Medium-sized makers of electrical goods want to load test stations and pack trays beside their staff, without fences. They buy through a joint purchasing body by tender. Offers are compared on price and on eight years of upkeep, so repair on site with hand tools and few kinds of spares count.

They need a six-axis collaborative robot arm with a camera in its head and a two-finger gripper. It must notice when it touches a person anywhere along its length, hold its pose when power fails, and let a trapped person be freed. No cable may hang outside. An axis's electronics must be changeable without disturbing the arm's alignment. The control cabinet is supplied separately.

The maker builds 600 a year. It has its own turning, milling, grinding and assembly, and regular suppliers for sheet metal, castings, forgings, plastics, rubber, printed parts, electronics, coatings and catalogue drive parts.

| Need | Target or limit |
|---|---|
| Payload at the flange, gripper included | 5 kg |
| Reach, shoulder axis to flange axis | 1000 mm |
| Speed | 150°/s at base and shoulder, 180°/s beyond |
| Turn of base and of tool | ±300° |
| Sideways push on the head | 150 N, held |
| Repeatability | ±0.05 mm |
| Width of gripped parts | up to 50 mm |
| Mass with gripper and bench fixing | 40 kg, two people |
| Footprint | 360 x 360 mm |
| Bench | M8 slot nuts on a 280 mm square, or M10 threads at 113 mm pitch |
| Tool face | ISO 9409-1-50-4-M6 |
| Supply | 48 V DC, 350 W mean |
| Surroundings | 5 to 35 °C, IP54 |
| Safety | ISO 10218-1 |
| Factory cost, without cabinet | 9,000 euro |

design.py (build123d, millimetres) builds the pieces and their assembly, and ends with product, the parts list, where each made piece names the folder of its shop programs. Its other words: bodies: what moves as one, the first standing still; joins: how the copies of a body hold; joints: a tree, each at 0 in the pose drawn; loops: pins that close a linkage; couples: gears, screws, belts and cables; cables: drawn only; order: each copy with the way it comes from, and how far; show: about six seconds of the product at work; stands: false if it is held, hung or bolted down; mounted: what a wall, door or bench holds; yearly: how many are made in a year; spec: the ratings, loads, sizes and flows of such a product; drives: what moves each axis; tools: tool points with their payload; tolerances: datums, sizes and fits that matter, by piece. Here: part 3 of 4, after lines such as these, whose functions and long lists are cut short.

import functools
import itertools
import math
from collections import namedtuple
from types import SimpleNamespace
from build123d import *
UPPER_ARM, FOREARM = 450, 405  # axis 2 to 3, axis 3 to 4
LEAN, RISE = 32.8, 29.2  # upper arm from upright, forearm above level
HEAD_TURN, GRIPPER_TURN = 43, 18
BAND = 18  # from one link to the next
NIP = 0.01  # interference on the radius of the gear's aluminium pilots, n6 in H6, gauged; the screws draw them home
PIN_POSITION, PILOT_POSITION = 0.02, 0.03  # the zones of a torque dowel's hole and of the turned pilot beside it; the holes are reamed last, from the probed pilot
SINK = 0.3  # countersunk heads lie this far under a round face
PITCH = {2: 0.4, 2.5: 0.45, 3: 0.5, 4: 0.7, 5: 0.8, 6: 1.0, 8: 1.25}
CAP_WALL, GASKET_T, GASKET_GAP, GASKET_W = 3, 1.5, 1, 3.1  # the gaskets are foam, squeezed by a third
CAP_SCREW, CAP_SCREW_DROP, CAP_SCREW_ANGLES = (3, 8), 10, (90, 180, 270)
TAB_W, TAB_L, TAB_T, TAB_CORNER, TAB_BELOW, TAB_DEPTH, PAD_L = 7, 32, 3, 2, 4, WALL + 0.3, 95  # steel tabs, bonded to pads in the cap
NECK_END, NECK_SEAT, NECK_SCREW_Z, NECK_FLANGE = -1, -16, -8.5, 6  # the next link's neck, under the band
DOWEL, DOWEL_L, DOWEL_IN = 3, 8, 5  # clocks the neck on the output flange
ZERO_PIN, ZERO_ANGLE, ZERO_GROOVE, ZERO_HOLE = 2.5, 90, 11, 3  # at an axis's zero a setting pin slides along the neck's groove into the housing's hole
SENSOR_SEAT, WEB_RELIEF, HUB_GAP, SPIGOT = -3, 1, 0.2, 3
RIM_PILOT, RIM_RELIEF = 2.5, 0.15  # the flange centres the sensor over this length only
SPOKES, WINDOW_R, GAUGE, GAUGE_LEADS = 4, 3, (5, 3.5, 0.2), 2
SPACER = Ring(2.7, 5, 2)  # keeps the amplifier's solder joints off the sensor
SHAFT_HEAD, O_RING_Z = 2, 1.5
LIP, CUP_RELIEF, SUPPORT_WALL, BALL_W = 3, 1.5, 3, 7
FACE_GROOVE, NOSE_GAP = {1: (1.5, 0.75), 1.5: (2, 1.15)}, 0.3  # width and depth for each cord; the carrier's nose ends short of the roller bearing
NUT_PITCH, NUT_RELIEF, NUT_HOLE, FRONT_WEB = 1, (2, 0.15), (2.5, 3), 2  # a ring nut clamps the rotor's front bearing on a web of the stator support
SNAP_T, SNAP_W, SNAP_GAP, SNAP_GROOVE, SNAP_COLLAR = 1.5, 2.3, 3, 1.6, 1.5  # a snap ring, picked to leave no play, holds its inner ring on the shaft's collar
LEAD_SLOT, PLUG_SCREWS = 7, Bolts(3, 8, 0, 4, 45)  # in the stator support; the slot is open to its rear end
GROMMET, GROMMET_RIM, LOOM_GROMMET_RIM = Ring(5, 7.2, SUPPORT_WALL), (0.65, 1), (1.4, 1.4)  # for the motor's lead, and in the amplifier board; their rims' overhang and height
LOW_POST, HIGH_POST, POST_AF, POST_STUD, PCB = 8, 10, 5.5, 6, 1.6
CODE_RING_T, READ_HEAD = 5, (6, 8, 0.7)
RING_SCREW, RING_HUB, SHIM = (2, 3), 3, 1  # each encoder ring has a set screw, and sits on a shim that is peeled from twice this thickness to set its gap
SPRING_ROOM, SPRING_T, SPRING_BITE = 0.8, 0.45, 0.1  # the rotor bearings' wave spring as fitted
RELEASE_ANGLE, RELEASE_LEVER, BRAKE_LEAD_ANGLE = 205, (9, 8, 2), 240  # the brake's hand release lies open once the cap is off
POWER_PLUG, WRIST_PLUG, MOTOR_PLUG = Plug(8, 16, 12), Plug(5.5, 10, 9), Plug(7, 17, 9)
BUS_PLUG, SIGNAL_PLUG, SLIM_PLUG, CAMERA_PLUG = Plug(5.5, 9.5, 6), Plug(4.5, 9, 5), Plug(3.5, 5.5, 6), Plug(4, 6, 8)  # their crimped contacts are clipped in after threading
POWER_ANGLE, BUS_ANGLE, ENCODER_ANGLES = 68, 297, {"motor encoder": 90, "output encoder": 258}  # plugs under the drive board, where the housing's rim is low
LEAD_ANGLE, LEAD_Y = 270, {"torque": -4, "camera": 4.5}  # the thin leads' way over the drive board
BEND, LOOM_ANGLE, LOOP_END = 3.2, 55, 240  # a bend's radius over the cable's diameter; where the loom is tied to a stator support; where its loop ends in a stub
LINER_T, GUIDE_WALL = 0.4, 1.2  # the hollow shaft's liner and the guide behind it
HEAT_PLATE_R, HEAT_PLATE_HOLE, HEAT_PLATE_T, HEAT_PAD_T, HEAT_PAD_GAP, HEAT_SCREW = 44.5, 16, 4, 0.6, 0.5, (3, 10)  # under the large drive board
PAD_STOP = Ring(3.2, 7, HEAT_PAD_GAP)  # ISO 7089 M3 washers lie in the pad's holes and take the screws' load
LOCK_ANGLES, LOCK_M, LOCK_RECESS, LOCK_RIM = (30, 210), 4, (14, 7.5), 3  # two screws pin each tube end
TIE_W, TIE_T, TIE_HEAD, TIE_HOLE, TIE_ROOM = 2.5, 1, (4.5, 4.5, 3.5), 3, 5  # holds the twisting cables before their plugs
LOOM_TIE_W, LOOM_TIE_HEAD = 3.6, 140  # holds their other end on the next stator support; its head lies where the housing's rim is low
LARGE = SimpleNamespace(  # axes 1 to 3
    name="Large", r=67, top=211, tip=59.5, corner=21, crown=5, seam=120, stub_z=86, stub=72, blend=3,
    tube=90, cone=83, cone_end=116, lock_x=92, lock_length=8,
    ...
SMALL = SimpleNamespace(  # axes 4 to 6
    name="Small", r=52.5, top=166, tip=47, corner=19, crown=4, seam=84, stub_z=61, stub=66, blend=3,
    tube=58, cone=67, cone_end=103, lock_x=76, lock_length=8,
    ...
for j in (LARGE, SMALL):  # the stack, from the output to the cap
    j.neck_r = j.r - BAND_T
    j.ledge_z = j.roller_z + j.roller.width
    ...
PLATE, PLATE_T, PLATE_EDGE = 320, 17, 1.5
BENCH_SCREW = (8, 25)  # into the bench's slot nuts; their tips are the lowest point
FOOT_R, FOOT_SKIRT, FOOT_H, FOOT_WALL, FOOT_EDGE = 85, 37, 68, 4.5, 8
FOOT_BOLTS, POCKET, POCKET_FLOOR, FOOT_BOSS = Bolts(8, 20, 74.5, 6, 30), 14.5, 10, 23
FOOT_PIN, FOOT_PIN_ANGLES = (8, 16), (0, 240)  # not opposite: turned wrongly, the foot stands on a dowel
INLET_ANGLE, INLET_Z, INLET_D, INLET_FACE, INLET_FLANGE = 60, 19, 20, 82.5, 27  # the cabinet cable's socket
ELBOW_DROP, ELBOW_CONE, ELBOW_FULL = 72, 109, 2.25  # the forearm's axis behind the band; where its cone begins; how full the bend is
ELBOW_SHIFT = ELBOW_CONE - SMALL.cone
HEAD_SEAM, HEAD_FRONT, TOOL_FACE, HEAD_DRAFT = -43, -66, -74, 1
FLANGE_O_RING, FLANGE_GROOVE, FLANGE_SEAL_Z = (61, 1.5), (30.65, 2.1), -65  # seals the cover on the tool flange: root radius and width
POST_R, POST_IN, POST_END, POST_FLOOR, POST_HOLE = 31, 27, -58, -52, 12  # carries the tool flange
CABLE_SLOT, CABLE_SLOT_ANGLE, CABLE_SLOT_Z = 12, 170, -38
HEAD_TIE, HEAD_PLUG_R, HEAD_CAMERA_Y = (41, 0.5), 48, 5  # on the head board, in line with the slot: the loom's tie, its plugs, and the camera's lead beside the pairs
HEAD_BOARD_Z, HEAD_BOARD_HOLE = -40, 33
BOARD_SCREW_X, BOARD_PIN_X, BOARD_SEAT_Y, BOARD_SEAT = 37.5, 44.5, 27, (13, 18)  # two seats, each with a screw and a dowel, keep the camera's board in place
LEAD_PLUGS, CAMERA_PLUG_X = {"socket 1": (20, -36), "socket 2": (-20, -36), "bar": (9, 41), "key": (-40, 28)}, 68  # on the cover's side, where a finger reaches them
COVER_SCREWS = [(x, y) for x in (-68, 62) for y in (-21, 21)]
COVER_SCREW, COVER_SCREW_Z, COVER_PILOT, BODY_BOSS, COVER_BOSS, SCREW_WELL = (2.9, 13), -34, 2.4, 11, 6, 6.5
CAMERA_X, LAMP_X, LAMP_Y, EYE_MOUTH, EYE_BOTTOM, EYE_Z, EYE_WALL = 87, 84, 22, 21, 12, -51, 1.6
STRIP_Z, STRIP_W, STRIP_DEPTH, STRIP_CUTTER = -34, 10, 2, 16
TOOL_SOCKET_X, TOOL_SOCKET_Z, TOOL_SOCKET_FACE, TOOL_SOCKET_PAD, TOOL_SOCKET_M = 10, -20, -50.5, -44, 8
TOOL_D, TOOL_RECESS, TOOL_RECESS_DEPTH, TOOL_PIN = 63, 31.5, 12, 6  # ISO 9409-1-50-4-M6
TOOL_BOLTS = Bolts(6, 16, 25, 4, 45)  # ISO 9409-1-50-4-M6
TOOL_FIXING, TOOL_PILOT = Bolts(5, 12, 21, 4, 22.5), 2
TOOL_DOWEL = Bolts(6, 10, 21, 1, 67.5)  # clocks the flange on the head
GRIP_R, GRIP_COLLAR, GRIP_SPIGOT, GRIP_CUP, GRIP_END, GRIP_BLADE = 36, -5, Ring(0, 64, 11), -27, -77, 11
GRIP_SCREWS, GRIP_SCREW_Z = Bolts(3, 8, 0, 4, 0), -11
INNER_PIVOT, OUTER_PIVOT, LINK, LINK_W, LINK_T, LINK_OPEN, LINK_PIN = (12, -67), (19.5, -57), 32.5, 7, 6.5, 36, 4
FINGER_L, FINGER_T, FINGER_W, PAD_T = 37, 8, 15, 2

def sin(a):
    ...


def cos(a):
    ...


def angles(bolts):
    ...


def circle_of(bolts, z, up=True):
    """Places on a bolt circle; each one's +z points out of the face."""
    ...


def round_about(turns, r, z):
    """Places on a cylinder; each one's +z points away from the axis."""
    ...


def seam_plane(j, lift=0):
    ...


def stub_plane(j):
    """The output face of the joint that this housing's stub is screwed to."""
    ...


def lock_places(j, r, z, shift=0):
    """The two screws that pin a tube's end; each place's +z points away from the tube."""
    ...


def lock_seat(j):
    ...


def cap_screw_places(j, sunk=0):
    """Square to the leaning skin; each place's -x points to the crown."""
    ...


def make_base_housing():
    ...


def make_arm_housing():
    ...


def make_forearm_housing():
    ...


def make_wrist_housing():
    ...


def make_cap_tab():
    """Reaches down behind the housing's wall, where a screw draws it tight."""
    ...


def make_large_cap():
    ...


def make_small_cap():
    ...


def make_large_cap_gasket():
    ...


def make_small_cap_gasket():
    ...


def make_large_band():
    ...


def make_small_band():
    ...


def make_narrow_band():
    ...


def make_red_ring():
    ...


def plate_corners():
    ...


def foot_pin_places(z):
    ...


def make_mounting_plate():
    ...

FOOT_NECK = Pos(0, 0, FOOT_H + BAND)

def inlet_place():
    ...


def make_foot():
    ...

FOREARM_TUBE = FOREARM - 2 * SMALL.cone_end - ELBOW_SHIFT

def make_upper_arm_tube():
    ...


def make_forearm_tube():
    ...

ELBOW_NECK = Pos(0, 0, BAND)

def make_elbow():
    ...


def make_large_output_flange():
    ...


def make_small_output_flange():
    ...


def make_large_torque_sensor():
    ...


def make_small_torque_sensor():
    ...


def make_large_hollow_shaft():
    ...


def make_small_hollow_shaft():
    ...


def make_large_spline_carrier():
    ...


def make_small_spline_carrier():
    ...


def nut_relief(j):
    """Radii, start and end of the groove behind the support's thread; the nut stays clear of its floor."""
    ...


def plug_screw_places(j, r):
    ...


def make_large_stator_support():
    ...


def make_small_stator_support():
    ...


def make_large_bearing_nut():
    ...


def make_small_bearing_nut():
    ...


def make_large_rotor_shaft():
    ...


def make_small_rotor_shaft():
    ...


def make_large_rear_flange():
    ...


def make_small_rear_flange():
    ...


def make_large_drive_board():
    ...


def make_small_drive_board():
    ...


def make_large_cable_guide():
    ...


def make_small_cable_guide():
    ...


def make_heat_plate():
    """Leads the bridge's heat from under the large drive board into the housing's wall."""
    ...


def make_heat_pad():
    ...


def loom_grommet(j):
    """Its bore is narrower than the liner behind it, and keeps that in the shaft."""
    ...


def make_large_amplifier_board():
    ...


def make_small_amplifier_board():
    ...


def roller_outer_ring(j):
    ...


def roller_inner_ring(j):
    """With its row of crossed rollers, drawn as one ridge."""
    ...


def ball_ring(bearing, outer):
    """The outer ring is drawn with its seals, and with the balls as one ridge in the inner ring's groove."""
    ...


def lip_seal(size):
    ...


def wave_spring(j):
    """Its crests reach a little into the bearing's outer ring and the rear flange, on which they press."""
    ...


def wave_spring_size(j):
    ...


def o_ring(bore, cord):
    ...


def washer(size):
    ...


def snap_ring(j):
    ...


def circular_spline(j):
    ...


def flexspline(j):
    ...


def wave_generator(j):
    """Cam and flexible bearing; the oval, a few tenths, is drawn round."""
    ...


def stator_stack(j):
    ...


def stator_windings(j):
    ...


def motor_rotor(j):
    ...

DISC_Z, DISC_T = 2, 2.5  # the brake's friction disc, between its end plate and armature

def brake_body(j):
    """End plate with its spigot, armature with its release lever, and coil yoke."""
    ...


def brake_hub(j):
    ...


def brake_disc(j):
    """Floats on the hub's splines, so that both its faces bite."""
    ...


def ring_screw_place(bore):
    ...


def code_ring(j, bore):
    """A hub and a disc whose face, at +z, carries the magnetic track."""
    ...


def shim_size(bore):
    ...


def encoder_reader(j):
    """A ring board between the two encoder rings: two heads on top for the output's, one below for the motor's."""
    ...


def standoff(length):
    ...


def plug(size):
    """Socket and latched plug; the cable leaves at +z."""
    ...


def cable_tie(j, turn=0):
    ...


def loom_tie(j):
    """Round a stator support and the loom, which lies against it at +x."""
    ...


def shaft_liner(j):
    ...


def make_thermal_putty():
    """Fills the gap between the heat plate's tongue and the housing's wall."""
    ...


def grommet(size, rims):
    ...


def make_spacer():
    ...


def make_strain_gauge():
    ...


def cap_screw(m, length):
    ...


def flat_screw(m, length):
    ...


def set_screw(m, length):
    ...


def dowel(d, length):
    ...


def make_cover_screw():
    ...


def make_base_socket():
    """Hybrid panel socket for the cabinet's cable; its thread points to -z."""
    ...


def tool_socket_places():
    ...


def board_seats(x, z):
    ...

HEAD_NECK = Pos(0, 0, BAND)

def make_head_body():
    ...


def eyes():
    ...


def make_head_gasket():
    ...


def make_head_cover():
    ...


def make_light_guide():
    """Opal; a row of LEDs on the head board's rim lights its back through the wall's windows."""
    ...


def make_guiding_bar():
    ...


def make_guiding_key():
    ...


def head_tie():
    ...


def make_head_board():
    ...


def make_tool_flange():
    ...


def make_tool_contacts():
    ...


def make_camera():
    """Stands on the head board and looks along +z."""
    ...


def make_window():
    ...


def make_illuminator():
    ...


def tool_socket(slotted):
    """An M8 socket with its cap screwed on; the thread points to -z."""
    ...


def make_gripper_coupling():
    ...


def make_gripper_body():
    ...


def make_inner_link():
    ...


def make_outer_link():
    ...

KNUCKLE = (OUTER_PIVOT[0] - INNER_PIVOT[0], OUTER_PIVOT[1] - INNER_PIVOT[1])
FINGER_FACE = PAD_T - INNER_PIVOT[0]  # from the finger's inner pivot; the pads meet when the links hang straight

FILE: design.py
def make_finger():
    with BuildPart() as finger:
        with BuildSketch(Plane.XZ):
            SlotCenterPoint((KNUCKLE[0] / 2, KNUCKLE[1] / 2), KNUCKLE, LINK_W)
        extrude(amount=GRIP_BLADE, both=True)
        with BuildSketch(Plane.XZ) as blade:
            Polygon((FINGER_FACE, -1), (FINGER_FACE, -FINGER_L), (FINGER_FACE + FINGER_T, -FINGER_L), (FINGER_FACE + FINGER_T, -7), (2.5, -1), align=None)
            fillet(blade.vertices().sort_by_distance((FINGER_FACE + FINGER_T, -FINGER_L))[0], 2)
        extrude(amount=FINGER_W / 2, both=True)
        with Locations(*[Pos(x, 0, z) * Rot(90, 0, 0) for x, z in ((0, 0), KNUCKLE)]):
            Cylinder(LINK_PIN / 2 + 0.03, 30, mode=Mode.SUBTRACT)
    return finger.part


def make_finger_pad():
    with BuildPart() as pad:
        with Locations((FINGER_FACE - PAD_T / 2, 0, -FINGER_L / 2 - 1)):
            Box(PAD_T, FINGER_W - 1, FINGER_L - 3)
            with Locations(*[(-PAD_T / 2, 0, 5.6 * k) for k in range(-2, 3)]):
                Box(1.6, FINGER_W, 1.2, mode=Mode.SUBTRACT)
    return pad.part


# ================================================================ where everything sits
def frame(origin, x, z):
    return Location(Plane(origin, x_dir=x, z_dir=z))


PLATE_TOP = BENCH_SCREW[1] + SINK
SHOULDER_Z = PLATE_TOP + FOOT_H + BAND + LARGE.stub_z
ARM_Y = -LARGE.stub - BAND  # the output faces of axes 2 and 3
FOREARM_Y = ARM_Y + BAND + ELBOW_DROP
ELBOW_X, ELBOW_Z = UPPER_ARM * sin(LEAN), SHOULDER_Z + UPPER_ARM * cos(LEAN)
WRIST_X, WRIST_Z = ELBOW_X - FOREARM * cos(RISE), ELBOW_Z + FOREARM * sin(RISE)
WRIST = SMALL.stub_z + BAND + SMALL.stub  # axis 4 to 5, and axis 5 to 6

FOOT = Pos(0, 0, PLATE_TOP)
ELBOW = frame((ELBOW_X, ARM_Y + BAND, ELBOW_Z), (-cos(RISE), 0, sin(RISE)), (0, -1, 0))
HEAD = frame((WRIST_X - WRIST, FOREARM_Y + WRIST, WRIST_Z - SMALL.stub_z - BAND), (-sin(HEAD_TURN), cos(HEAD_TURN), 0), (0, 0, 1))
TOOL = HEAD * Pos(0, 0, TOOL_FACE)
GRIPPER = TOOL * Rot(0, 0, GRIPPER_TURN)
CASES = [frame((0, 0, SHOULDER_Z - LARGE.stub_z), (0, -1, 0), (0, 0, 1)),
         frame((0, ARM_Y, SHOULDER_Z), (sin(LEAN), 0, cos(LEAN)), (0, -1, 0)),
         frame((ELBOW_X, ARM_Y, ELBOW_Z), (-sin(LEAN), 0, -cos(LEAN)), (0, -1, 0)),
         frame((WRIST_X, FOREARM_Y + SMALL.stub_z, WRIST_Z), (cos(RISE), 0, -sin(RISE)), (0, -1, 0)),
         frame((WRIST_X - SMALL.stub_z, FOREARM_Y + WRIST, WRIST_Z), (0, -1, 0), (1, 0, 0)),
         frame((WRIST_X - WRIST, FOREARM_Y + WRIST, WRIST_Z - SMALL.stub_z), (1, 0, 0), (0, 0, 1))]
OUTPUTS = [FOOT * FOOT_NECK, CASES[0] * stub_plane(LARGE), ELBOW * ELBOW_NECK, CASES[4] * stub_plane(SMALL), CASES[5] * stub_plane(SMALL), HEAD * HEAD_NECK]
LINKS = ["base", "shoulder", "upper arm", "forearm", "wrist 1", "wrist 2", "head"]
HOUSINGS = ["Base housing", "Arm housing", "Arm housing", "Forearm housing", "Wrist housing", "Wrist housing"]
FLIP = Rot(180, 0, 0)
PLACES, BODIES = {}, {name: [] for name in LINKS}


def seat(piece, body, *places):
    """Books copies of a piece on a body, and gives their names."""
    row = PLACES.setdefault(piece, [])
    names = [f"{piece}-{len(row) + k + 1}" for k in range(len(places))]
    row.extend(places)
    BODIES.setdefault(body, []).extend(names)
    return names


def copies(piece, shape):
    return [at * shape for at in PLACES[piece]]


def level(z):
    return Pos(0, 0, z)


def lying(size, turn, r, y, z):
    """A plug that lies on a face at z; its cable leaves toward the axis at r."""
    return Rot(0, 0, turn) * Pos(r + size[2], y, z + size[0] / 2) * Rot(0, 0, 180) * Rot(0, 90, 0)


def hanging(j, turn, y=0):
    """A plug under the drive board's rim, with its latch outward."""
    return Rot(0, 0, turn) * Pos(j.plug_r, y, j.board_z) * Rot(0, 180, 0)


def board_plugs(j):
    top, r = j.board_z + PCB, j.top_plug_r + TIE_ROOM
    return {"power through": (j.power_plug, lying(j.power_plug, 0, r, j.power_y, top)), "bus through": (BUS_PLUG, lying(BUS_PLUG, 0, r, j.bus_y, top)),
            "torque": (SIGNAL_PLUG, lying(SIGNAL_PLUG, LEAD_ANGLE, r, LEAD_Y["torque"], top)), "camera through": (CAMERA_PLUG, lying(CAMERA_PLUG, LEAD_ANGLE, r, LEAD_Y["camera"], top)),
            "power side": (j.power_plug, hanging(j, POWER_ANGLE)), "bus side": (BUS_PLUG, hanging(j, BUS_ANGLE)), "camera side": (CAMERA_PLUG, hanging(j, LEAD_ANGLE, LEAD_Y["camera"])),
            "motor": (MOTOR_PLUG, hanging(j, 180)), "brake": (SLIM_PLUG, hanging(j, BRAKE_LEAD_ANGLE)), **{use: (SIGNAL_PLUG, hanging(j, turn)) for use, turn in ENCODER_ANGLES.items()}}


def amplifier_plug(j):
    return level(j.amplifier_z) * FLIP * lying(SIGNAL_PLUG, 180, j.amplifier_r - 7.5, 0, PCB)


HEAD_BOARD = level(HEAD_BOARD_Z + PCB) * FLIP  # its parts face the cover
HEAD_PLUGS = {"bus": (BUS_PLUG, HEAD_BOARD * lying(BUS_PLUG, -CABLE_SLOT_ANGLE, HEAD_PLUG_R, 0, PCB)), "contacts": (SIGNAL_PLUG, HEAD_BOARD * lying(SIGNAL_PLUG, -CABLE_SLOT_ANGLE, HEAD_PLUG_R, -11, PCB)),
              "camera": (CAMERA_PLUG, HEAD_BOARD * lying(CAMERA_PLUG, 0, CAMERA_PLUG_X, 0, PCB)),
              **{use: (SLIM_PLUG, HEAD_BOARD * Pos(x, -y, PCB)) for use, (x, y) in LEAD_PLUGS.items()}}
PLUG_NAMES = {POWER_PLUG: "Power plug", WRIST_PLUG: "Wrist plug", MOTOR_PLUG: "Motor plug", BUS_PLUG: "Bus plug", SIGNAL_PLUG: "Signal plug", SLIM_PLUG: "Slim plug", CAMERA_PLUG: "Camera plug"}

def fit_joint(k):
    """Seats the pieces of axis k + 1. The housings of axes 1 and 2 turn with the outer link, the others stand on the inner one."""
    j, case, out = (LARGE if k < 3 else SMALL), CASES[k], OUTPUTS[k]
    a = SimpleNamespace(k=k, j=j, case=case, out=out, name=f"axis {k + 1}", rotor_body=f"rotor {k + 1}", case_body=LINKS[k + (k < 2)], out_body=LINKS[k + (k >= 2)])

    def sized(piece):
        return piece if piece[0].isupper() else f"{j.name} {piece}"

    def fixed(piece, *places):
        return seat(sized(piece), a.case_body, *[case * at for at in places])

    def spinning(piece, *places):
        return seat(sized(piece), a.rotor_body, *[case * at for at in places])

    def driven(piece, *places):
        return seat(sized(piece), a.out_body, *[out * at for at in places])

    def on_hollow_shaft(piece, *places):
        return seat(sized(piece), a.out_body, *[case * at for at in places])

    here = level(0)
    a.housing, a.cap = fixed(HOUSINGS[k], here), fixed("cap", here)
    a.gasket = fixed("cap gasket", Location(seam_plane(j)))
    a.cap_screws, a.tabs = fixed("Cap screw", *cap_screw_places(j, SINK)), fixed("Cap tab", *cap_screw_places(j, TAB_DEPTH + TAB_T))
    a.carrier, a.support, a.rear_flange = fixed("spline carrier", here), fixed("stator support", here), fixed("rear flange", here)
    a.carrier_pins, a.rim_pins = fixed("torque dowel", *circle_of(j.carrier_pins, j.ledge_z + 1)), driven("torque dowel", *circle_of(j.rim_pins, j.sensor_z))
    a.roller = fixed("roller bearing outer ring", level(j.roller_z)) + driven("roller bearing inner ring", level(j.roller_z))
    a.outer_screws = fixed("bearing screw", *circle_of(j.outer, j.roller_z + j.outer.m + 0.4, up=False))
    a.output_seal = fixed("output seal", level(0.5))
    a.flange, a.sensor, a.hollow = driven("output flange", here), driven("torque sensor", here), driven("hollow shaft", here)
    a.dowel = driven("Neck dowel", Pos(j.dowel_r, 0, NECK_SEAT + DOWEL_IN - DOWEL_L))
    a.inner_screws = driven("flange screw", *circle_of(j.inner, SENSOR_SEAT + WEB_RELIEF, up=False))
    a.rim_screws = driven("sensor screw", *circle_of(j.rim, j.sensor_z, up=False))
    a.o_ring = driven("hub O-ring", level(O_RING_Z))
    a.gauges = driven("Strain gauge", *[Rot(0, 0, 360 * n / SPOKES) * Pos(j.gauge_r, side * j.spoke / 2, SENSOR_SEAT - j.sensor_t / 2) * Rot(-90 * side, 0, 0)
                                        for n in range(SPOKES) for side in (1, -1)])
    a.amplifier, a.amplifier_plug = driven("amplifier board", level(j.amplifier_z) * FLIP), driven("Signal plug", amplifier_plug(j))
    a.spacers, a.amplifier_screws = driven("Spacer", *circle_of(j.amplifier, j.amplifier_z)), driven("Amplifier screw", *circle_of(j.amplifier, j.amplifier_z - PCB, up=False))
    a.flexspline, a.cup_screws = driven("flexspline", level(j.spline_z)), driven("flexspline screw", *circle_of(j.cup_bolts, j.boss_z + j.boss.width))
    a.spline, a.spline_screws = fixed("circular spline", level(j.spline_z)), fixed("spline screw", *circle_of(j.spline_bolts, j.support_z + j.support_flange))
    a.shaft, a.cam, a.rotor = spinning("rotor shaft", here), spinning("wave generator", level(j.spline_z)), spinning("motor rotor", level(j.stator_z - 2))
    a.stator = fixed("stator", level(j.stator_z)) + fixed("windings", level(j.stator_z))
    a.nut, a.snap_ring = fixed("bearing nut", here), spinning("snap ring", level(j.front_z - SNAP_T))
    sunk, nose = (FACE_GROOVE[cord][1] / 2 for _, cord in (j.spline_o_ring, j.nose_o_ring))
    a.spline_o_rings, a.nose_o_ring = fixed("spline O-ring", level(j.spline_z - sunk), level(j.support_z + sunk)), fixed("carrier O-ring", level(j.ledge_z + nose))
    a.shaft_seal = fixed("shaft seal", level(j.seal_z + j.shaft_seal.width) * FLIP)
    a.front = fixed("front bearing outer ring", level(j.front_z)) + spinning("front bearing inner ring", level(j.front_z))
    a.rear = fixed("rear bearing outer ring", level(j.rear_z)) + spinning("rear bearing inner ring", level(j.rear_z))
    a.inner_seal, a.spring = spinning("inner seal", level(j.spline_z + j.inner_seal.width) * FLIP), fixed("wave spring", level(j.rear_z + BALL_W))
    a.plug_screws = fixed("Rear flange screw", *plug_screw_places(j, j.support_r - SINK))
    a.grommet = fixed("Grommet", *round_about([180], j.support_r, j.lead_z))
    a.brake = fixed("brake", level(j.brake_z)) + spinning("brake hub", level(j.brake_z)) + spinning("brake disc", level(j.brake_z + DISC_Z))
    a.brake_screws = fixed("brake screw", *circle_of(j.brake_bolts, j.post_z - j.brake_bolts.m - 0.4))
    motor_ring, output_ring = level(j.motor_ring_z), level(j.output_ring_z + CODE_RING_T) * FLIP
    a.motor_ring, a.motor_ring_screw = spinning("motor encoder ring", motor_ring), spinning("Ring screw", motor_ring * ring_screw_place(j.code_ring.bore))
    a.output_ring, a.output_ring_screw = on_hollow_shaft("output encoder ring", output_ring), on_hollow_shaft("Ring screw", output_ring * ring_screw_place(j.tail))
    a.motor_shim, a.output_shim = spinning("motor ring shim", level(j.motor_ring_z - SHIM)), on_hollow_shaft("output ring shim", level(j.output_ring_z - SHIM))
    a.reader = fixed("encoder reader", level(j.reader_z))
    a.low_posts, a.high_posts = fixed("Low standoff", *circle_of(j.posts, j.post_z)), fixed("High standoff", *circle_of(j.posts, j.reader_z + PCB))
    a.board, a.board_screws = fixed("drive board", level(j.board_z)), fixed("Heat plate screw" if j is LARGE else "Board screw", *circle_of(j.posts, j.board_z + PCB))
    a.cooling = fixed("Heat plate", level(j.plate_z)) + fixed("Heat pad", level(j.plate_z + HEAT_PLATE_T)) if j is LARGE else []
    a.pad_stops = fixed("Heat pad washer", *circle_of(j.posts, j.plate_z + HEAT_PLATE_T)) if j is LARGE else []
    a.putty = fixed("Thermal putty", here) if j is LARGE else []
    a.plugs = {use: fixed(PLUG_NAMES[size], at)[0] for use, (size, at) in board_plugs(j).items()}
    a.ties = fixed("cable tie", Pos(j.top_plug_r, 0, j.board_z)) + fixed("Lead tie", Rot(0, 0, LEAD_ANGLE) * Pos(j.top_plug_r, 0, j.board_z))
    a.loom_tie = fixed("loom tie", Rot(0, 0, LOOM_ANGLE) * level(j.loom_tie_z))
    a.guide, a.liner, a.loom_grommet = fixed("cable guide", level(j.board_z)), on_hollow_shaft("shaft liner", here), driven("loom grommet", level(j.amplifier_z))
    a.neck_screws = driven("neck screw", *round_about(angles(j.neck), j.neck_r - SINK, NECK_SCREW_Z))
    mark = Rot(0, 0, ZERO_ANGLE)
    a.bands = driven("Narrow band", mark) + driven("Red ring", here) if k == 3 else driven("band", mark)
    return a


seat("Mounting plate", "base", level(PLATE_TOP - PLATE_T))
BENCH_SCREWS = seat("Bench screw", "base", *[Pos(x, y, PLATE_TOP - SINK) for x, y in plate_corners()])
seat("Foot", "base", FOOT)
FOOT_SCREWS = seat("Foot bolt", "base", *[FOOT * at for at in circle_of(FOOT_BOLTS, POCKET_FLOOR)])
FOOT_DOWELS = seat("Foot dowel", "base", *[FOOT * at for at in foot_pin_places(-FOOT_PIN[1] / 2)])
seat("Base socket", "base", FOOT * inlet_place())
AXES = [fit_joint(k) for k in range(6)]
TUBE_ALONG_X = Rot(0, 90, 0) * Rot(0, 0, 180)
seat("Upper arm tube", "upper arm", CASES[1] * Pos(UPPER_ARM / 2, 0, LARGE.stub_z) * TUBE_ALONG_X)
seat("Elbow", "forearm", ELBOW)
seat("Forearm tube", "forearm", CASES[3] * Pos(SMALL.cone_end + FOREARM_TUBE / 2, 0, SMALL.stub_z) * TUBE_ALONG_X)
LOCKS = [seat("Lock screw", body, *[link * at for at in lock_places(j, lock_seat(j), z, shift)])
         for body, link, j, z, shift in (("upper arm", CASES[1], LARGE, LARGE.stub_z, 0), ("upper arm", CASES[2], LARGE, LARGE.stub_z, 0),
                                         ("forearm", ELBOW, SMALL, -ELBOW_DROP, ELBOW_SHIFT), ("forearm", CASES[3], SMALL, SMALL.stub_z, 0))]
for piece, at in (("Head body", level(0)), ("Head cover", level(0)), ("Light guide", level(0)), ("Guiding key", level(0)), ("Guiding bar", level(STRIP_Z)), ("Tool flange", level(0)),
                  ("Tool contacts", level(TOOL_FACE + TOOL_RECESS_DEPTH - 1)), ("Head board", HEAD_BOARD), ("Camera", Pos(CAMERA_X, 0, HEAD_BOARD_Z) * FLIP),
                  ("Head gasket", level(HEAD_SEAM - GASKET_T)), ("Flange O-ring", level(FLANGE_SEAL_Z)),
                  ("Tool power socket", tool_socket_places()[0]), ("Tool signal socket", tool_socket_places()[1]), ("Gripper coupling", level(TOOL_FACE))):
    seat(piece, "head", HEAD * at)
WINDOWS = seat("Window", "head", *[HEAD * Pos(x, y, EYE_Z) for x, y in eyes()])
LAMPS = seat("Illuminator", "head", *[HEAD * Pos(x, y, HEAD_BOARD_Z) * FLIP for x, y in eyes()[1:]])
HEAD_PLUG = {use: seat(PLUG_NAMES[size], "head", HEAD * at)[0] for use, (size, at) in HEAD_PLUGS.items()}
HEAD_LOOM_TIE = seat("Lead tie", "head", HEAD * HEAD_BOARD * head_tie())
COVER_FIXINGS = seat("Cover screw", "head", *[HEAD * Pos(x, y, COVER_SCREW_Z) for x, y in COVER_SCREWS])
FLANGE_FIXINGS = seat("Tool flange screw", "head", *[HEAD * at for at in circle_of(TOOL_FIXING, POST_FLOOR)])
FLANGE_DOWEL = seat("Tool flange dowel", "head", *[HEAD * at for at in circle_of(TOOL_DOWEL, POST_END - TOOL_DOWEL.length / 2)])
HEAD_BOARD_SCREWS = seat("Board screw", "head", *[HEAD * at * FLIP for at in board_seats(BOARD_SCREW_X, HEAD_BOARD_Z)])
HEAD_BOARD_DOWELS = seat("Neck dowel", "head", *[HEAD * at for at in board_seats(BOARD_PIN_X, HEAD_BOARD_Z + PCB + DOWEL_IN - DOWEL_L)])
COUPLING_SCREWS = seat("Coupling screw", "head", *[TOOL * at for at in circle_of(TOOL_BOLTS, GRIP_COLLAR - GRIP_SPIGOT.width + 7, up=False)])
GRIPPER_SCREWS = seat("Gripper screw", "head", *[TOOL * at for at in round_about(angles(GRIP_SCREWS), GRIP_R - SINK, GRIP_SCREW_Z)])
GRIPPER_PARTS = seat("Gripper body", "head", GRIPPER)
FINGERS = []
for side, turn in (("right", 0), ("left", 180)):
    half = GRIPPER * Rot(0, 0, turn)
    inner, outer = (half * Pos(x, 0, z) for x, z in (INNER_PIVOT, OUTER_PIVOT))
    reach = Pos(LINK * sin(LINK_OPEN), 0, -LINK * cos(LINK_OPEN))
    GRIPPER_PARTS += seat("Inner link", f"{side} inner link", inner * Rot(0, -LINK_OPEN, 0)) + seat("Outer link", f"{side} outer link", outer * Rot(0, -LINK_OPEN, 0))
    GRIPPER_PARTS += seat("Finger", f"{side} finger", inner * reach) + seat("Finger pad", f"{side} finger", inner * reach)
    FINGERS.append(SimpleNamespace(side=side, inner=inner, outer=outer, knuckle=inner * reach, elbow=outer * reach))

if __name__ == "__main__":
    assembly = Compound(children=[
        *copies("Mounting plate", make_mounting_plate()),  # Mounting plate
        *copies("Bench screw", flat_screw(*BENCH_SCREW)),  # Bench screw
        *copies("Foot", make_foot()),  # Foot
        *copies("Foot bolt", cap_screw(*FOOT_BOLTS[:2])),  # Foot bolt
        *copies("Foot dowel", dowel(*FOOT_PIN)),  # Foot dowel
        *copies("Base socket", make_base_socket()),  # Base socket
        *copies("Base housing", make_base_housing()),  # Base housing
        *copies("Arm housing", make_arm_housing()),  # Arm housing
        *copies("Upper arm tube", make_upper_arm_tube()),  # Upper arm tube
        *copies("Elbow", make_elbow()),  # Elbow
        *copies("Forearm tube", make_forearm_tube()),  # Forearm tube
        *copies("Forearm housing", make_forearm_housing()),  # Forearm housing
        *copies("Wrist housing", make_wrist_housing()),  # Wrist housing
        *copies("Narrow band", make_narrow_band()),  # Narrow band
        *copies("Red ring", make_red_ring()),  # Red ring
        *copies("Lock screw", cap_screw(LOCK_M, LARGE.lock_length)),  # Lock screw
        *copies("Head body", make_head_body()),  # Head body
        *copies("Head cover", make_head_cover()),  # Head cover
        *copies("Head gasket", make_head_gasket()),  # Head gasket
        *copies("Flange O-ring", o_ring(*FLANGE_O_RING)),  # Flange O-ring
        *copies("Cover screw", make_cover_screw()),  # Cover screw
        *copies("Light guide", make_light_guide()),  # Light guide
        *copies("Guiding key", make_guiding_key()),  # Guiding key
        *copies("Guiding bar", make_guiding_bar()),  # Guiding bar
        *copies("Head board", make_head_board()),  # Head board
        *copies("Camera", make_camera()),  # Camera
        *copies("Window", make_window()),  # Window
        *copies("Illuminator", make_illuminator()),  # Illuminator
        *copies("Tool flange", make_tool_flange()),  # Tool flange
        *copies("Tool contacts", make_tool_contacts()),  # Tool contacts
        *copies("Tool flange screw", cap_screw(*TOOL_FIXING[:2])),  # Tool flange screw
        *copies("Tool flange dowel", dowel(*TOOL_DOWEL[:2])),  # Tool flange dowel
        *copies("Tool power socket", tool_socket(slotted=False)),  # Tool power socket
        *copies("Tool signal socket", tool_socket(slotted=True)),  # Tool signal socket
        *copies("Gripper coupling", make_gripper_coupling()),  # Gripper coupling
        *copies("Coupling screw", cap_screw(*TOOL_BOLTS[:2])),  # Coupling screw
        *copies("Gripper screw", flat_screw(*GRIP_SCREWS[:2])),  # Gripper screw
        *copies("Gripper body", make_gripper_body()),  # Gripper body
        *copies("Inner link", make_inner_link()),  # Inner link
        *copies("Outer link", make_outer_link()),  # Outer link
        *copies("Finger", make_finger()),  # Finger
        *copies("Finger pad", make_finger_pad()),  # Finger pad
        *copies("Large cap", make_large_cap()),  # Large cap
        *copies("Large cap gasket", make_large_cap_gasket()),  # Large cap gasket
        *copies("Large band", make_large_band()),  # Large band
        *copies("Large output flange", make_large_output_flange()),  # Large output flange
        *copies("Large torque sensor", make_large_torque_sensor()),  # Large torque sensor
        *copies("Large hollow shaft", make_large_hollow_shaft()),  # Large hollow shaft
        *copies("Large spline carrier", make_large_spline_carrier()),  # Large spline carrier
        *copies("Large stator support", make_large_stator_support()),  # Large stator support
        *copies("Large bearing nut", make_large_bearing_nut()),  # Large bearing nut
        *copies("Large rotor shaft", make_large_rotor_shaft()),  # Large rotor shaft
        *copies("Large snap ring", snap_ring(LARGE)),  # Large snap ring
        *copies("Large rear flange", make_large_rear_flange()),  # Large rear flange
        *copies("Large drive board", make_large_drive_board()),  # Large drive board
        *copies("Large cable tie", cable_tie(LARGE)),  # Large cable tie
        *copies("Large cable guide", make_large_cable_guide()),  # Large cable guide
        *copies("Large shaft liner", shaft_liner(LARGE)),  # Large shaft liner
        *copies("Large loom grommet", grommet(loom_grommet(LARGE), LOOM_GROMMET_RIM)),  # Large loom grommet
        *copies("Large loom tie", loom_tie(LARGE)),  # Large loom tie
        *copies("Large amplifier board", make_large_amplifier_board()),  # Large amplifier board
        *copies("Large roller bearing outer ring", roller_outer_ring(LARGE)),  # Large roller bearing outer ring
        *copies("Large roller bearing inner ring", roller_inner_ring(LARGE)),  # Large roller bearing inner ring
        *copies("Large circular spline", circular_spline(LARGE)),  # Large circular spline
        *copies("Large flexspline", flexspline(LARGE)),  # Large flexspline
        *copies("Large wave generator", wave_generator(LARGE)),  # Large wave generator
        *copies("Large stator", stator_stack(LARGE)),  # Large stator
        *copies("Large windings", stator_windings(LARGE)),  # Large windings
        *copies("Large motor rotor", motor_rotor(LARGE)),  # Large motor rotor
        *copies("Large brake", brake_body(LARGE)),  # Large brake
        *copies("Large brake hub", brake_hub(LARGE)),  # Large brake hub
        *copies("Large brake disc", brake_disc(LARGE)),  # Large brake disc
        *copies("Large motor encoder ring", code_ring(LARGE, LARGE.code_ring.bore)),  # Large motor encoder ring
        *copies("Large output encoder ring", code_ring(LARGE, LARGE.tail)),  # Large output encoder ring
        *copies("Large motor ring shim", washer(shim_size(LARGE.code_ring.bore))),  # Large motor ring shim
        *copies("Large output ring shim", washer(shim_size(LARGE.tail))),  # Large output ring shim
        *copies("Large encoder reader", encoder_reader(LARGE)),  # Large encoder reader
        *copies("Large output seal", lip_seal(LARGE.output_seal)),  # Large output seal
        *copies("Large shaft seal", lip_seal(LARGE.shaft_seal)),  # Large shaft seal
        *copies("Large hub O-ring", o_ring(*LARGE.o_ring)),  # Large hub O-ring
        *copies("Large spline O-ring", o_ring(*LARGE.spline_o_ring)),  # Large spline O-ring
        *copies("Large carrier O-ring", o_ring(*LARGE.nose_o_ring)),  # Large carrier O-ring
        *copies("Large front bearing outer ring", ball_ring(LARGE.front, outer=True)),  # Large front bearing outer ring
        *copies("Large front bearing inner ring", ball_ring(LARGE.front, outer=False)),  # Large front bearing inner ring
        *copies("Large rear bearing outer ring", ball_ring(LARGE.rear, outer=True)),  # Large rear bearing outer ring
        *copies("Large rear bearing inner ring", ball_ring(LARGE.rear, outer=False)),  # Large rear bearing inner ring
        *copies("Large wave spring", wave_spring(LARGE)),  # Large wave spring
        *copies("Large inner seal", lip_seal(LARGE.inner_seal)),  # Large inner seal
        *copies("Large torque dowel", dowel(*LARGE.pin)),  # Large torque dowel
        *copies("Large neck screw", flat_screw(*LARGE.neck[:2])),  # Large neck screw
        *copies("Large bearing screw", cap_screw(*LARGE.outer[:2])),  # Large bearing screw
        *copies("Large flange screw", cap_screw(*LARGE.inner[:2])),  # Large flange screw
        *copies("Large sensor screw", cap_screw(*LARGE.rim[:2])),  # Large sensor screw
        *copies("Large flexspline screw", cap_screw(*LARGE.cup_bolts[:2])),  # Large flexspline screw
        *copies("Large spline screw", cap_screw(*LARGE.spline_bolts[:2])),  # Large spline screw
        *copies("Large brake screw", cap_screw(*LARGE.brake_bolts[:2])),  # Large brake screw
        *copies("Small cap", make_small_cap()),  # Small cap
        *copies("Small cap gasket", make_small_cap_gasket()),  # Small cap gasket
        *copies("Small band", make_small_band()),  # Small band
        *copies("Small output flange", make_small_output_flange()),  # Small output flange
        *copies("Small torque sensor", make_small_torque_sensor()),  # Small torque sensor
        *copies("Small hollow shaft", make_small_hollow_shaft()),  # Small hollow shaft
        *copies("Small spline carrier", make_small_spline_carrier()),  # Small spline carrier
        *copies("Small stator support", make_small_stator_support()),  # Small stator support
        *copies("Small bearing nut", make_small_bearing_nut()),  # Small bearing nut
        *copies("Small rotor shaft", make_small_rotor_shaft()),  # Small rotor shaft
        *copies("Small snap ring", snap_ring(SMALL)),  # Small snap ring
        *copies("Small rear flange", make_small_rear_flange()),  # Small rear flange
        *copies("Small drive board", make_small_drive_board()),  # Small drive board
        *copies("Small cable tie", cable_tie(SMALL)),  # Small cable tie
        *copies("Small cable guide", make_small_cable_guide()),  # Small cable guide
        *copies("Small shaft liner", shaft_liner(SMALL)),  # Small shaft liner
        *copies("Small loom grommet", grommet(loom_grommet(SMALL), LOOM_GROMMET_RIM)),  # Small loom grommet
        *copies("Small loom tie", loom_tie(SMALL)),  # Small loom tie
        *copies("Small amplifier board", make_small_amplifier_board()),  # Small amplifier board
        *copies("Small roller bearing outer ring", roller_outer_ring(SMALL)),  # Small roller bearing outer ring
        *copies("Small roller bearing inner ring", roller_inner_ring(SMALL)),  # Small roller bearing inner ring
        *copies("Small circular spline", circular_spline(SMALL)),  # Small circular spline
        *copies("Small flexspline", flexspline(SMALL)),  # Small flexspline
        *copies("Small wave generator", wave_generator(SMALL)),  # Small wave generator
        *copies("Small stator", stator_stack(SMALL)),  # Small stator
        *copies("Small windings", stator_windings(SMALL)),  # Small windings
        *copies("Small motor rotor", motor_rotor(SMALL)),  # Small motor rotor
        *copies("Small brake", brake_body(SMALL)),  # Small brake
        *copies("Small brake hub", brake_hub(SMALL)),  # Small brake hub
        *copies("Small brake disc", brake_disc(SMALL)),  # Small brake disc
        *copies("Small motor encoder ring", code_ring(SMALL, SMALL.code_ring.bore)),  # Small motor encoder ring
        *copies("Small output encoder ring", code_ring(SMALL, SMALL.tail)),  # Small output encoder ring
        *copies("Small motor ring shim", washer(shim_size(SMALL.code_ring.bore))),  # Small motor ring shim
        *copies("Small output ring shim", washer(shim_size(SMALL.tail))),  # Small output ring shim
        *copies("Small encoder reader", encoder_reader(SMALL)),  # Small encoder reader
        *copies("Small output seal", lip_seal(SMALL.output_seal)),  # Small output seal
        *copies("Small shaft seal", lip_seal(SMALL.shaft_seal)),  # Small shaft seal
        *copies("Small hub O-ring", o_ring(*SMALL.o_ring)),  # Small hub O-ring
        *copies("Small spline O-ring", o_ring(*SMALL.spline_o_ring)),  # Small spline O-ring
        *copies("Small carrier O-ring", o_ring(*SMALL.nose_o_ring)),  # Small carrier O-ring
        *copies("Small front bearing outer ring", ball_ring(SMALL.front, outer=True)),  # Small front bearing outer ring
        *copies("Small front bearing inner ring", ball_ring(SMALL.front, outer=False)),  # Small front bearing inner ring
        *copies("Small rear bearing outer ring", ball_ring(SMALL.rear, outer=True)),  # Small rear bearing outer ring
        *copies("Small rear bearing inner ring", ball_ring(SMALL.rear, outer=False)),  # Small rear bearing inner ring
        *copies("Small wave spring", wave_spring(SMALL)),  # Small wave spring
        *copies("Small inner seal", lip_seal(SMALL.inner_seal)),  # Small inner seal
        *copies("Small torque dowel", dowel(*SMALL.pin)),  # Small torque dowel
        *copies("Small neck screw", flat_screw(*SMALL.neck[:2])),  # Small neck screw
        *copies("Small bearing screw", cap_screw(*SMALL.outer[:2])),  # Small bearing screw
        *copies("Small flange screw", cap_screw(*SMALL.inner[:2])),  # Small flange screw
        *copies("Small sensor screw", cap_screw(*SMALL.rim[:2])),  # Small sensor screw
        *copies("Small flexspline screw", cap_screw(*SMALL.cup_bolts[:2])),  # Small flexspline screw
        *copies("Small spline screw", cap_screw(*SMALL.spline_bolts[:2])),  # Small spline screw
        *copies("Small brake screw", cap_screw(*SMALL.brake_bolts[:2])),  # Small brake screw
        *copies("Cap tab", make_cap_tab()),  # Cap tab
        *copies("Cap screw", flat_screw(*CAP_SCREW)),  # Cap screw
        *copies("Neck dowel", dowel(DOWEL, DOWEL_L)),  # Neck dowel
        *copies("Strain gauge", make_strain_gauge()),  # Strain gauge
        *copies("Grommet", grommet(GROMMET, GROMMET_RIM)),  # Grommet
        *copies("Spacer", make_spacer()),  # Spacer
        *copies("Amplifier screw", cap_screw(*LARGE.amplifier[:2])),  # Amplifier screw
        *copies("Rear flange screw", flat_screw(*PLUG_SCREWS[:2])),  # Rear flange screw
        *copies("Low standoff", standoff(LOW_POST)),  # Low standoff
        *copies("High standoff", standoff(HIGH_POST)),  # High standoff
        *copies("Board screw", cap_screw(*LARGE.posts[:2])),  # Board screw
        *copies("Ring screw", set_screw(*RING_SCREW)),  # Ring screw
        *copies("Heat plate", make_heat_plate()),  # Heat plate
        *copies("Heat pad", make_heat_pad()),  # Heat pad
        *copies("Heat pad washer", washer(PAD_STOP)),  # Heat pad washer
        *copies("Heat plate screw", cap_screw(*HEAT_SCREW)),  # Heat plate screw
        *copies("Thermal putty", make_thermal_putty()),  # Thermal putty
        *copies("Lead tie", cable_tie(LARGE, LEAD_ANGLE)),  # Lead tie
        *copies("Power plug", plug(POWER_PLUG)),  # Power plug
        *copies("Motor plug", plug(MOTOR_PLUG)),  # Motor plug
        *copies("Signal plug", plug(SIGNAL_PLUG)),  # Signal plug
        *copies("Wrist plug", plug(WRIST_PLUG)),  # Wrist plug
        *copies("Bus plug", plug(BUS_PLUG)),  # Bus plug
        *copies("Slim plug", plug(SLIM_PLUG)),  # Slim plug
        *copies("Camera plug", plug(CAMERA_PLUG)),  # Camera plug
    ])


# ================================================================ the product
def point(at, *local):
    return [round(v, 3) for v in (at * Pos(*local or (0, 0, 0))).position]


def way(at, *local):
    return [round(v, 6) for v in (at * Pos(*local or (0, 0, 1))).position - at.position]


def place_of(copy):
    piece, _, n = copy.rpartition("-")
    return PLACES[piece][int(n) - 1]


PAINT = "#3a3b43 paint"
CASTING, BAR, STRONG, SHAFT = "aluminium A356", "aluminium 6061-T6", "aluminium 7075-T6", "alloy steel 42CrMo4"


def made(piece, material, finish, **more):
    return {piece: {"folder": piece.lower().replace(" ", "_"), "material": material, "finish": finish, **more}}


def bought(piece, what, material, finish, grams, **more):
    return {piece: {"bought": what, "material": material, "finish": finish, "grams": grams, **more}}


def standard(piece, norm, m, length, finish="blackened steel"):
    return {piece: {"bought": f"{norm} M{m}x{length}", "finish": finish}}


def thread(male, m, start, end, pitch=None):
    return {"male": male, "d": m, "pitch": pitch or PITCH[m], "from": start, "to": end}


def threads_on(bolts, z0, z1):
    return [thread(False, bolts.m, point(at), point(at, 0, 0, z1 - z0)) for at in circle_of(bolts, z0)]


def ring_thread(bore):
    at = ring_screw_place(bore)
    return [thread(False, RING_SCREW[0], point(at), point(at, 0, 0, -RING_HUB))]


# Rated is the motor's torque x ratio x 0.7, within what the gear bears on average; peak is the drive board's current limit, 30 and 14 A rms.
LARGE.sold = SimpleNamespace(gear="strain wave reducer, high-torque cup component set 32, hollow cam, 120 to 1, 281 N m average, 459 N m peak, 892 N m momentary", gear_g=(445, 178, 215), grease_g=30, roller_kn=29.5, roller_g=(631, 369),
                             motor="frameless torque motor 85 x 23, bore 51, 2.4 N m, 3600 rpm, 48 V 18 A, with thermistor", motor_g=(291, 170, 191), brake_nm=4, brake_w=14, brake_g=(420, 23, 22),
                             ball_g=((32, 20), (20, 13)), preload=90, seal_g=(9, 19, 4), ring_g=(22, 24, 18), tie=370, snap_g=4.3, shim_g=(2.6, 1.9), rated=200, peak=333)
SMALL.sold = SimpleNamespace(gear="strain wave reducer, cup component set 20, hollow cam, 100 to 1, 49 N m average, 82 N m peak, 147 N m momentary", gear_g=(110, 48, 56), grease_g=8, roller_kn=22.3, roller_g=(371, 249),
                             motor="frameless torque motor 50 x 14, bore 26, 0.42 N m, 3600 rpm, 48 V 5 A, with thermistor", motor_g=(69, 43, 49), brake_nm=0.6, brake_w=6, brake_g=(180, 10, 5),
                             ball_g=((15, 10), (11, 7)), preload=55, seal_g=(6, 10, 1), ring_g=(10, 10, 11), tie=250, snap_g=2.6, shim_g=(1.6, 1.2), rated=29, peak=82)

def joint_pieces(j):
    n, s, pieces = j.name, j.sold, {}
    roller = "bolted crossed roller bearing {} x {} x {}, sealed, static {} kN".format(*j.roller, s.roller_kn)
    gear = f"{s.gear}, with {s.grease_g} g of its maker's lithium gear grease, NLGI 2"
    brake = f"spring-applied hollow brake {s.brake_nm} N m with hand release, 24 V {s.brake_w} W, bore {j.brake.bore}, {j.brake.od} x {j.brake.width}"
    encoder = f"absolute magnetic encoder ring {j.code_ring.od}, 20 bit"
    rows = [made(f"{n} cap", "PC-ABS", "#3a3b43 plastic"), made(f"{n} cap gasket", "foam", "black rubber"), made(f"{n} band", "rubber EPDM", "#3a3b43 plastic"),
            made(f"{n} output flange", STRONG, "dark grey anodised aluminium"), made(f"{n} torque sensor", STRONG, "aluminium"), made(f"{n} hollow shaft", SHAFT, "ground steel"),
            made(f"{n} stator support", BAR, "aluminium", threads=[thread(False, j.nut, [0, 0, j.seal_z], [0, 0, nut_relief(j)[2]], NUT_PITCH)]),
            made(f"{n} bearing nut", BAR, "anodised aluminium", threads=[thread(True, j.nut, [0, 0, j.seal_z], [0, 0, j.land_z], NUT_PITCH)]),
            made(f"{n} spline carrier", BAR, "aluminium"), made(f"{n} rotor shaft", SHAFT, "ground steel"), made(f"{n} cable guide", "acetal (POM)", "#efe9d8 plastic"),
            made(f"{n} rear flange", BAR, "aluminium"), made(f"{n} drive board", "FR4", "green"), made(f"{n} amplifier board", "FR4", "green"),
            bought(f"{n} roller bearing outer ring", roller, "bearing steel", "ground steel", s.roller_g[0]),
            bought(f"{n} roller bearing inner ring", roller, "bearing steel", "ground steel", s.roller_g[1], threads=threads_on(j.inner, 0, j.roller.width)),
            bought(f"{n} circular spline", gear, "cast iron", "grey steel", s.gear_g[0]), bought(f"{n} flexspline", gear, "alloy steel", "bright steel", s.gear_g[1]),
            bought(f"{n} wave generator", gear, "bearing steel", "bright steel", s.gear_g[2]),
            bought(f"{n} stator", s.motor, "laminated silicon steel", "steel", s.motor_g[0]), bought(f"{n} windings", s.motor, "copper, potted", "copper", s.motor_g[1]),
            bought(f"{n} motor rotor", s.motor, "steel ring with neodymium magnets", "nickel", s.motor_g[2]),
            bought(f"{n} brake", brake, "steel", "zinc steel", s.brake_g[0], threads=threads_on(j.posts, j.brake.width, j.brake.width - POST_STUD - 1)),
            bought(f"{n} brake hub", brake, "steel", "bright steel", s.brake_g[1]), bought(f"{n} brake disc", brake, "friction lining", "dark grey plastic", s.brake_g[2]),
            bought(f"{n} motor encoder ring", f"{encoder}, bore {j.code_ring.bore}", "stainless steel", "dark grey steel", s.ring_g[0], threads=ring_thread(j.code_ring.bore)),
            bought(f"{n} output encoder ring", f"{encoder}, bore {j.tail}", "stainless steel", "dark grey steel", s.ring_g[1], threads=ring_thread(j.tail)),
            bought(f"{n} encoder reader", f"dual absolute magnetic encoder reader for rings {j.code_ring.od}, 20 bit, two opposed heads on one face and one on the other, with non-volatile turn counters, 5 V",
                   "FR4", "green", s.ring_g[2]),
            *[bought(f"{n} {use} ring shim", "laminated shim ring {} x {}, leaves of 0.05, peeled from 2 to about {}".format(*shim_size(bore)), "stainless steel", "stainless steel", grams)
              for use, bore, grams in zip(("motor", "output"), (j.code_ring.bore, j.tail), s.shim_g)],
            bought(f"{n} snap ring", f"flat wire snap ring clip SW {j.front.bore}, {SNAP_W} x {SNAP_T}, graded in thickness", "spring steel", "blackened steel", s.snap_g, flexible=True),
            bought(f"{n} output seal", "slim rotary shaft seal {} x {} x {}, nbr".format(*j.output_seal), "rubber", "black rubber", s.seal_g[0]),
            bought(f"{n} shaft seal", "rotary shaft seal {} x {} x {}, type A, fkm".format(*j.shaft_seal), "rubber", "black rubber", s.seal_g[1]),
            bought(f"{n} inner seal", "rotary shaft seal {} x {} x {}, springless, fkm".format(*j.inner_seal), "rubber", "black rubber", s.seal_g[2]),
            bought(f"{n} wave spring", "wave spring washer {} x {} x {}, 2 high when free, {} N at {}".format(*wave_spring_size(j), SPRING_T, s.preload, SPRING_ROOM), "spring steel", "blackened steel", round(j.rear.od / 52, 1), flexible=True),
            bought(f"{n} cable tie", f"cable tie 100 x {TIE_W}", "PA6", "black plastic", 0.2),
            bought(f"{n} shaft liner", f"slit PTFE sleeve {j.cable_bore} x {LINER_T}, cut to length", "PTFE", "white plastic", round(0.43 * j.cable_bore, 1)),
            bought(f"{n} loom grommet", "rubber grommet, bore {}, for a hole of {} in {}".format(*loom_grommet(j)), "rubber", "black rubber", round(j.cable_bore / 19, 1)),
            bought(f"{n} loom tie", f"heat-stabilised cable tie {s.tie} x {LOOM_TIE_W}", "PA6", "black plastic", round(s.tie / 280, 1)),
            {f"{n} torque dowel": {"bought": "ISO2338 {}x{}".format(*j.pin)}},
            {f"{n} {use} O-ring": {"bought": "ORING {}x{}".format(*size)} for use, size in (("hub", j.o_ring), ("spline", j.spline_o_ring), ("carrier", j.nose_o_ring))}, standard(f"{n} neck screw", "ISO10642", *j.neck[:2])]
    for use, size, grams in zip(("front", "rear"), (j.front, j.rear), s.ball_g):
        rows += [bought(f"{n} {use} bearing {ring} ring", "thin section bearing {} x {} x {}, radial, sealed, C3".format(*size), "bearing steel", "ground steel", g) for ring, g in zip(("outer", "inner"), grams)]
    for use, bolts in (("bearing", j.outer), ("flange", j.inner), ("sensor", j.rim), ("flexspline", j.cup_bolts), ("spline", j.spline_bolts), ("brake", j.brake_bolts)):
        rows.append(standard(f"{n} {use} screw", "ISO4762", bolts.m, bolts.length))
    for row in rows:
        pieces |= row
    return pieces


GRIPPER_UNIT = "two-finger servo gripper, motor with worm gearbox, 24 V 20 W, 56 mm stroke, 60 N"
PIECES = {}
for row in [made("Mounting plate", BAR, "dark grey anodised aluminium"), *[made(piece, CASTING, PAINT) for piece in ("Foot", *dict.fromkeys(HOUSINGS), "Elbow", "Head body")],
            made("Upper arm tube", BAR, PAINT), made("Forearm tube", BAR, PAINT), joint_pieces(LARGE), joint_pieces(SMALL),
            made("Narrow band", "rubber EPDM", "#3a3b43 plastic"), made("Red ring", "rubber EPDM", "#d8323c plastic"),
            made("Head cover", "PC-ABS", "#3a3b43 plastic"), made("Light guide", "PC", "#fff4e0 plastic"), made("Head board", "FR4", "green"), made("Tool flange", "stainless steel 303", "stainless steel"),
            standard("Bench screw", "ISO10642", *BENCH_SCREW, "zinc steel"), standard("Foot bolt", "ISO4762", *FOOT_BOLTS[:2]), standard("Lock screw", "ISO4762", LOCK_M, LARGE.lock_length),
            standard("Amplifier screw", "ISO4762", *LARGE.amplifier[:2]), standard("Board screw", "ISO4762", *LARGE.posts[:2]), standard("Rear flange screw", "ISO10642", *PLUG_SCREWS[:2]),
            standard("Tool flange screw", "ISO4762", *TOOL_FIXING[:2]), standard("Coupling screw", "ISO4762", *TOOL_BOLTS[:2]), standard("Gripper screw", "ISO10642", *GRIP_SCREWS[:2], "stainless steel"),
            {piece: {"bought": "ISO2338 {}x{}".format(*size)} for piece, size in (("Foot dowel", FOOT_PIN), ("Neck dowel", (DOWEL, DOWEL_L)), ("Tool flange dowel", TOOL_DOWEL))},
            {"Cover screw": {"bought": "TAPPING {}x{}".format(*COVER_SCREW), "finish": "blackened steel"}}, standard("Ring screw", "ISO4026", *RING_SCREW),
            made("Heat plate", "aluminium 1050-H14", "aluminium"), made("Heat pad", "silicone", "#8fa3b5 plastic"), standard("Heat plate screw", "ISO4762", *HEAT_SCREW), {"Heat pad washer": {"bought": f"ISO7089 M{HEAT_SCREW[0]}"}},
            bought("Thermal putty", "two-part thermal gap filler, silicone resin, 6 W/m K", "silicone resin", "#8fa3b5 plastic", 4), bought("Lead tie", f"cable tie 71 x {TIE_W}", "PA6", "black plastic", 0.15),
            made("Head gasket", "foam", "black rubber"), {"Flange O-ring": {"bought": "ORING {}x{}".format(*FLANGE_O_RING)}},
            made("Cap tab", "steel DC01", "zinc steel"), standard("Cap screw", "ISO10642", *CAP_SCREW),
            *[bought(f"{name} standoff", f"male-female hexagon standoff M3 x {length} + {POST_STUD}, {POST_AF} across flats, brass", "brass", "brass", grams,
                     threads=[thread(True, 3, [0, 0, -1.5 * PITCH[3]], [0, 0, -POST_STUD]), thread(False, 3, [0, 0, length], [0, 0, length - POST_STUD])])
              for name, length, grams in (("Low", LOW_POST, 1.78), ("High", HIGH_POST, 2.23))],
            bought("Grommet", f"slit rubber grommet, bore {GROMMET.bore}, for a hole of {LEAD_SLOT}", "rubber", "black rubber", 0.15),
            bought("Spacer", "round spacer {} x {} x {}".format(*SPACER), "PA6", "#efe9d8 plastic", 0.03), bought("Strain gauge", "foil strain gauge 350 ohm, 3 mm grid", "polyimide", "#c98a2b plastic", 0.02),
            *[bought(PLUG_NAMES[size], f"keyed latching board socket with plug, {rating}", "PA6", f"{colour} plastic", grams) for size, rating, colour, grams in (
                (POWER_PLUG, "2 poles, 80 V 60 A, for 2.5 to 6 mm2", "#e0b020", 4), (WRIST_PLUG, "2 poles, 80 V 20 A, for 1.5 to 2.5 mm2", "#e0b020", 1.5),
                (MOTOR_PLUG, "3 + 2 poles, 80 V 30 A", "#e0b020", 3), (BUS_PLUG, "8 poles, 100 V 3 A", "#efe9d8", 0.6),
                (SIGNAL_PLUG, "6 poles, 50 V 2 A", "#efe9d8", 0.4), (SLIM_PLUG, "6 poles in two rows, 60 V 2 A", "#efe9d8", 0.2), (CAMERA_PLUG, "one shielded pair of 100 ohm", "#9a9ca3", 0.6))],
            bought("Base socket", "hybrid circular connector M23, panel, 80 V 60 A on two contacts a pole, 8 signal contacts and a shielded pair", "brass", "nickel", 55,
                   threads=[thread(True, INLET_D, [0, 0, 0], [0, 0, -9], 1.5)]),
            *[bought(f"Tool {use} socket", f"circular connector M8 A, {pins} pins, panel, 30 V {amps} A, with cap", "brass", "nickel", 9, threads=[thread(True, TOOL_SOCKET_M, [0, 0, 0], [0, 0, -7], 1)])
              for use, pins, amps in (("power", 4, 3), ("signal", 6, 1.5))],
            bought("Tool contacts", "contact block, 6 gold pads, 30 V 2 A", "PBT", "black plastic", 2), bought("Camera", "camera module 5 megapixel with lens and single-pair Ethernet, 3.3 V 1 W", "plastic", "black plastic", 6),
            bought("Window", "coated glass window 15.2 x 1", "glass", "clear", 0.5), bought("Illuminator", "white LED with lens, 3 V 1 W", "PC", "#e8a878 plastic", 2),
            bought("Guiding key", "sealed key with switch, 24 V 50 mA", "PC", "#55565f plastic", 3), bought("Guiding bar", "sealed touch bar with switch, 24 V 50 mA", "PC", "#2b2c33 plastic", 2),
            bought("Gripper coupling", "gripper coupling ISO 9409-1-50-4-M6 with spring contacts", "aluminium", "#3f414b paint", 140,
                   threads=[thread(False, GRIP_SCREWS.m, point(at), point(at, 0, 0, -6)) for at in round_about(angles(GRIP_SCREWS), GRIP_SPIGOT.od / 2, GRIP_SCREW_Z)]),
            *[bought(piece, GRIPPER_UNIT, "aluminium", "#3f414b paint", grams) for piece, grams in (("Gripper body", 450), ("Inner link", 20), ("Outer link", 16), ("Finger", 18))],
            bought("Finger pad", GRIPPER_UNIT, "rubber", "#8a3f4c plastic", 1)]:
    PIECES |= row


def joins(a):
    """Fits and bonds of one joint; its screws, all with threadlocker, hold the rest. Cam and brake hub sit on flats, with a retaining compound that a puller parts."""
    pairs = [(a.dowel[0], a.flange[0], "press"), (a.output_seal[0], a.housing[0], "press"), (a.shaft_seal[0], a.nut[0], "press"), (a.inner_seal[0], a.shaft[0], "press"), (a.hollow[0], a.sensor[0], "press"),
             (a.stator[0], a.support[0], "glue"), (a.rotor[0], a.shaft[0], "glue"), (a.cam[0], a.shaft[0], "glue"), (a.brake[1], a.shaft[0], "glue"),
             (a.front[0], a.support[0], "press"), (a.front[1], a.shaft[0], "press"), (a.rear[1], a.shaft[0], "press"),
             (a.guide[0], a.board[0], "press"), (a.liner[0], a.hollow[0], "press"), (a.loom_tie[0], a.support[0], "tie"),
             (a.amplifier_plug[0], a.amplifier[0], "solder"), (a.gasket[0], a.housing[0], "glue")]  # the gasket is self-adhesive
    pilots = [(a.support, a.spline), (a.spline, a.carrier), (a.carrier, a.housing), (a.roller[:1], a.housing), (a.flange, a.roller[1:]), (a.sensor, a.flange), (a.flexspline, a.hollow)]
    pairs += [(*one, *other, "press") for one, other in pilots]
    pairs += [(pin, a.flange[0], "press") for pin in a.rim_pins] + [(pin, a.carrier[0], "press") for pin in a.carrier_pins] + [(tie, a.board[0], "tie") for tie in a.ties]
    pairs += [(gauge, a.sensor[0], "glue") for gauge in a.gauges] + [(tab, a.cap[0], "glue") for tab in a.tabs] + [(putty, a.cooling[0], "glue") for putty in a.putty]
    pairs += [(one, a.board[0], "solder") for one in a.plugs.values()]  # only the socket is soldered; its plug latches in it, and is drawn as one with it
    return pairs + [(ring, NECKS[a.k], "press") for ring in a.bands]  # a band holds by its stretch


def pinned(pins, face, pilot, into):
    """A piece with a pilot and two torque dowels. A is the face that it seats on, B its pilot of that radius and height; the holes lie that way from the face."""
    between, skin = Rot(0, 0, pins.start + 45), point(Pos(pilot[0], 0, pilot[1]))
    return {"datums": [point(between, pins.r, 0, face), skin],
            "features": [{"at": skin, "position": PILOT_POSITION}, *[{"at": point(at, 0, 0, 2 * into), "size": "H7", "position": PIN_POSITION} for at in circle_of(pins, face)]]}


TOLERANCES = {}
for a in AXES:
    j, rim_z, ledge_z = a.j, SENSOR_SEAT - RIM_PILOT / 2, a.j.carrier_z - a.j.ledge / 2
    TOLERANCES |= {f"{j.name} output flange": pinned(j.rim_pins, SENSOR_SEAT, (j.rim_r, rim_z), 1), f"{j.name} torque sensor": pinned(j.rim_pins, SENSOR_SEAT, (j.rim_r + NIP, rim_z), -1),
                   f"{j.name} spline carrier": pinned(j.carrier_pins, j.carrier_z, (j.pilot_r + NIP, ledge_z), 1), HOUSINGS[a.k]: pinned(j.carrier_pins, j.carrier_z, (j.pilot_r, ledge_z), -1)}

NECKS = ["Foot-1", "Base housing-1", "Elbow-1", "Wrist housing-1", "Wrist housing-2", "Head body-1"]
JOINS = [*[list(pair) for a in AXES for pair in joins(a)], *[[pin, "Mounting plate-1", "press"] for pin in FOOT_DOWELS],
         [*FLANGE_DOWEL, "Tool flange-1", "press"], *[[pin, "Head body-1", "press"] for pin in HEAD_BOARD_DOWELS],
         ["Upper arm tube-1", "Arm housing-1", "glue"], ["Upper arm tube-1", "Arm housing-2", "glue"], ["Forearm tube-1", "Elbow-1", "glue"], ["Forearm tube-1", "Forearm housing-1", "glue"],
         *[[piece, "Head body-1", "glue"] for piece in ("Light guide-1", "Guiding key-1", "Guiding bar-1", "Head gasket-1")], ["Tool contacts-1", "Tool flange-1", "glue"], *[[window, "Head cover-1", "glue"] for window in WINDOWS],
         [*HEAD_LOOM_TIE, "Head board-1", "tie"], *[[piece, "Head board-1", "solder"] for piece in ("Camera-1", *LAMPS, *HEAD_PLUG.values())]]


def put(names, at, *local, travel=60):
    return {"put": list(names), "from": way(at, *local), "travel": travel}


def each(names, travel=20):
    """Screws and plugs that each come along their own axis."""
    return [put([name], place_of(name), travel=travel) for name in names]


def from_rear(a, names):
    return put(names, a.case, travel=a.j.top)


def from_front(a, names):
    return put(names, a.case, 0, 0, -1, travel=a.j.top)
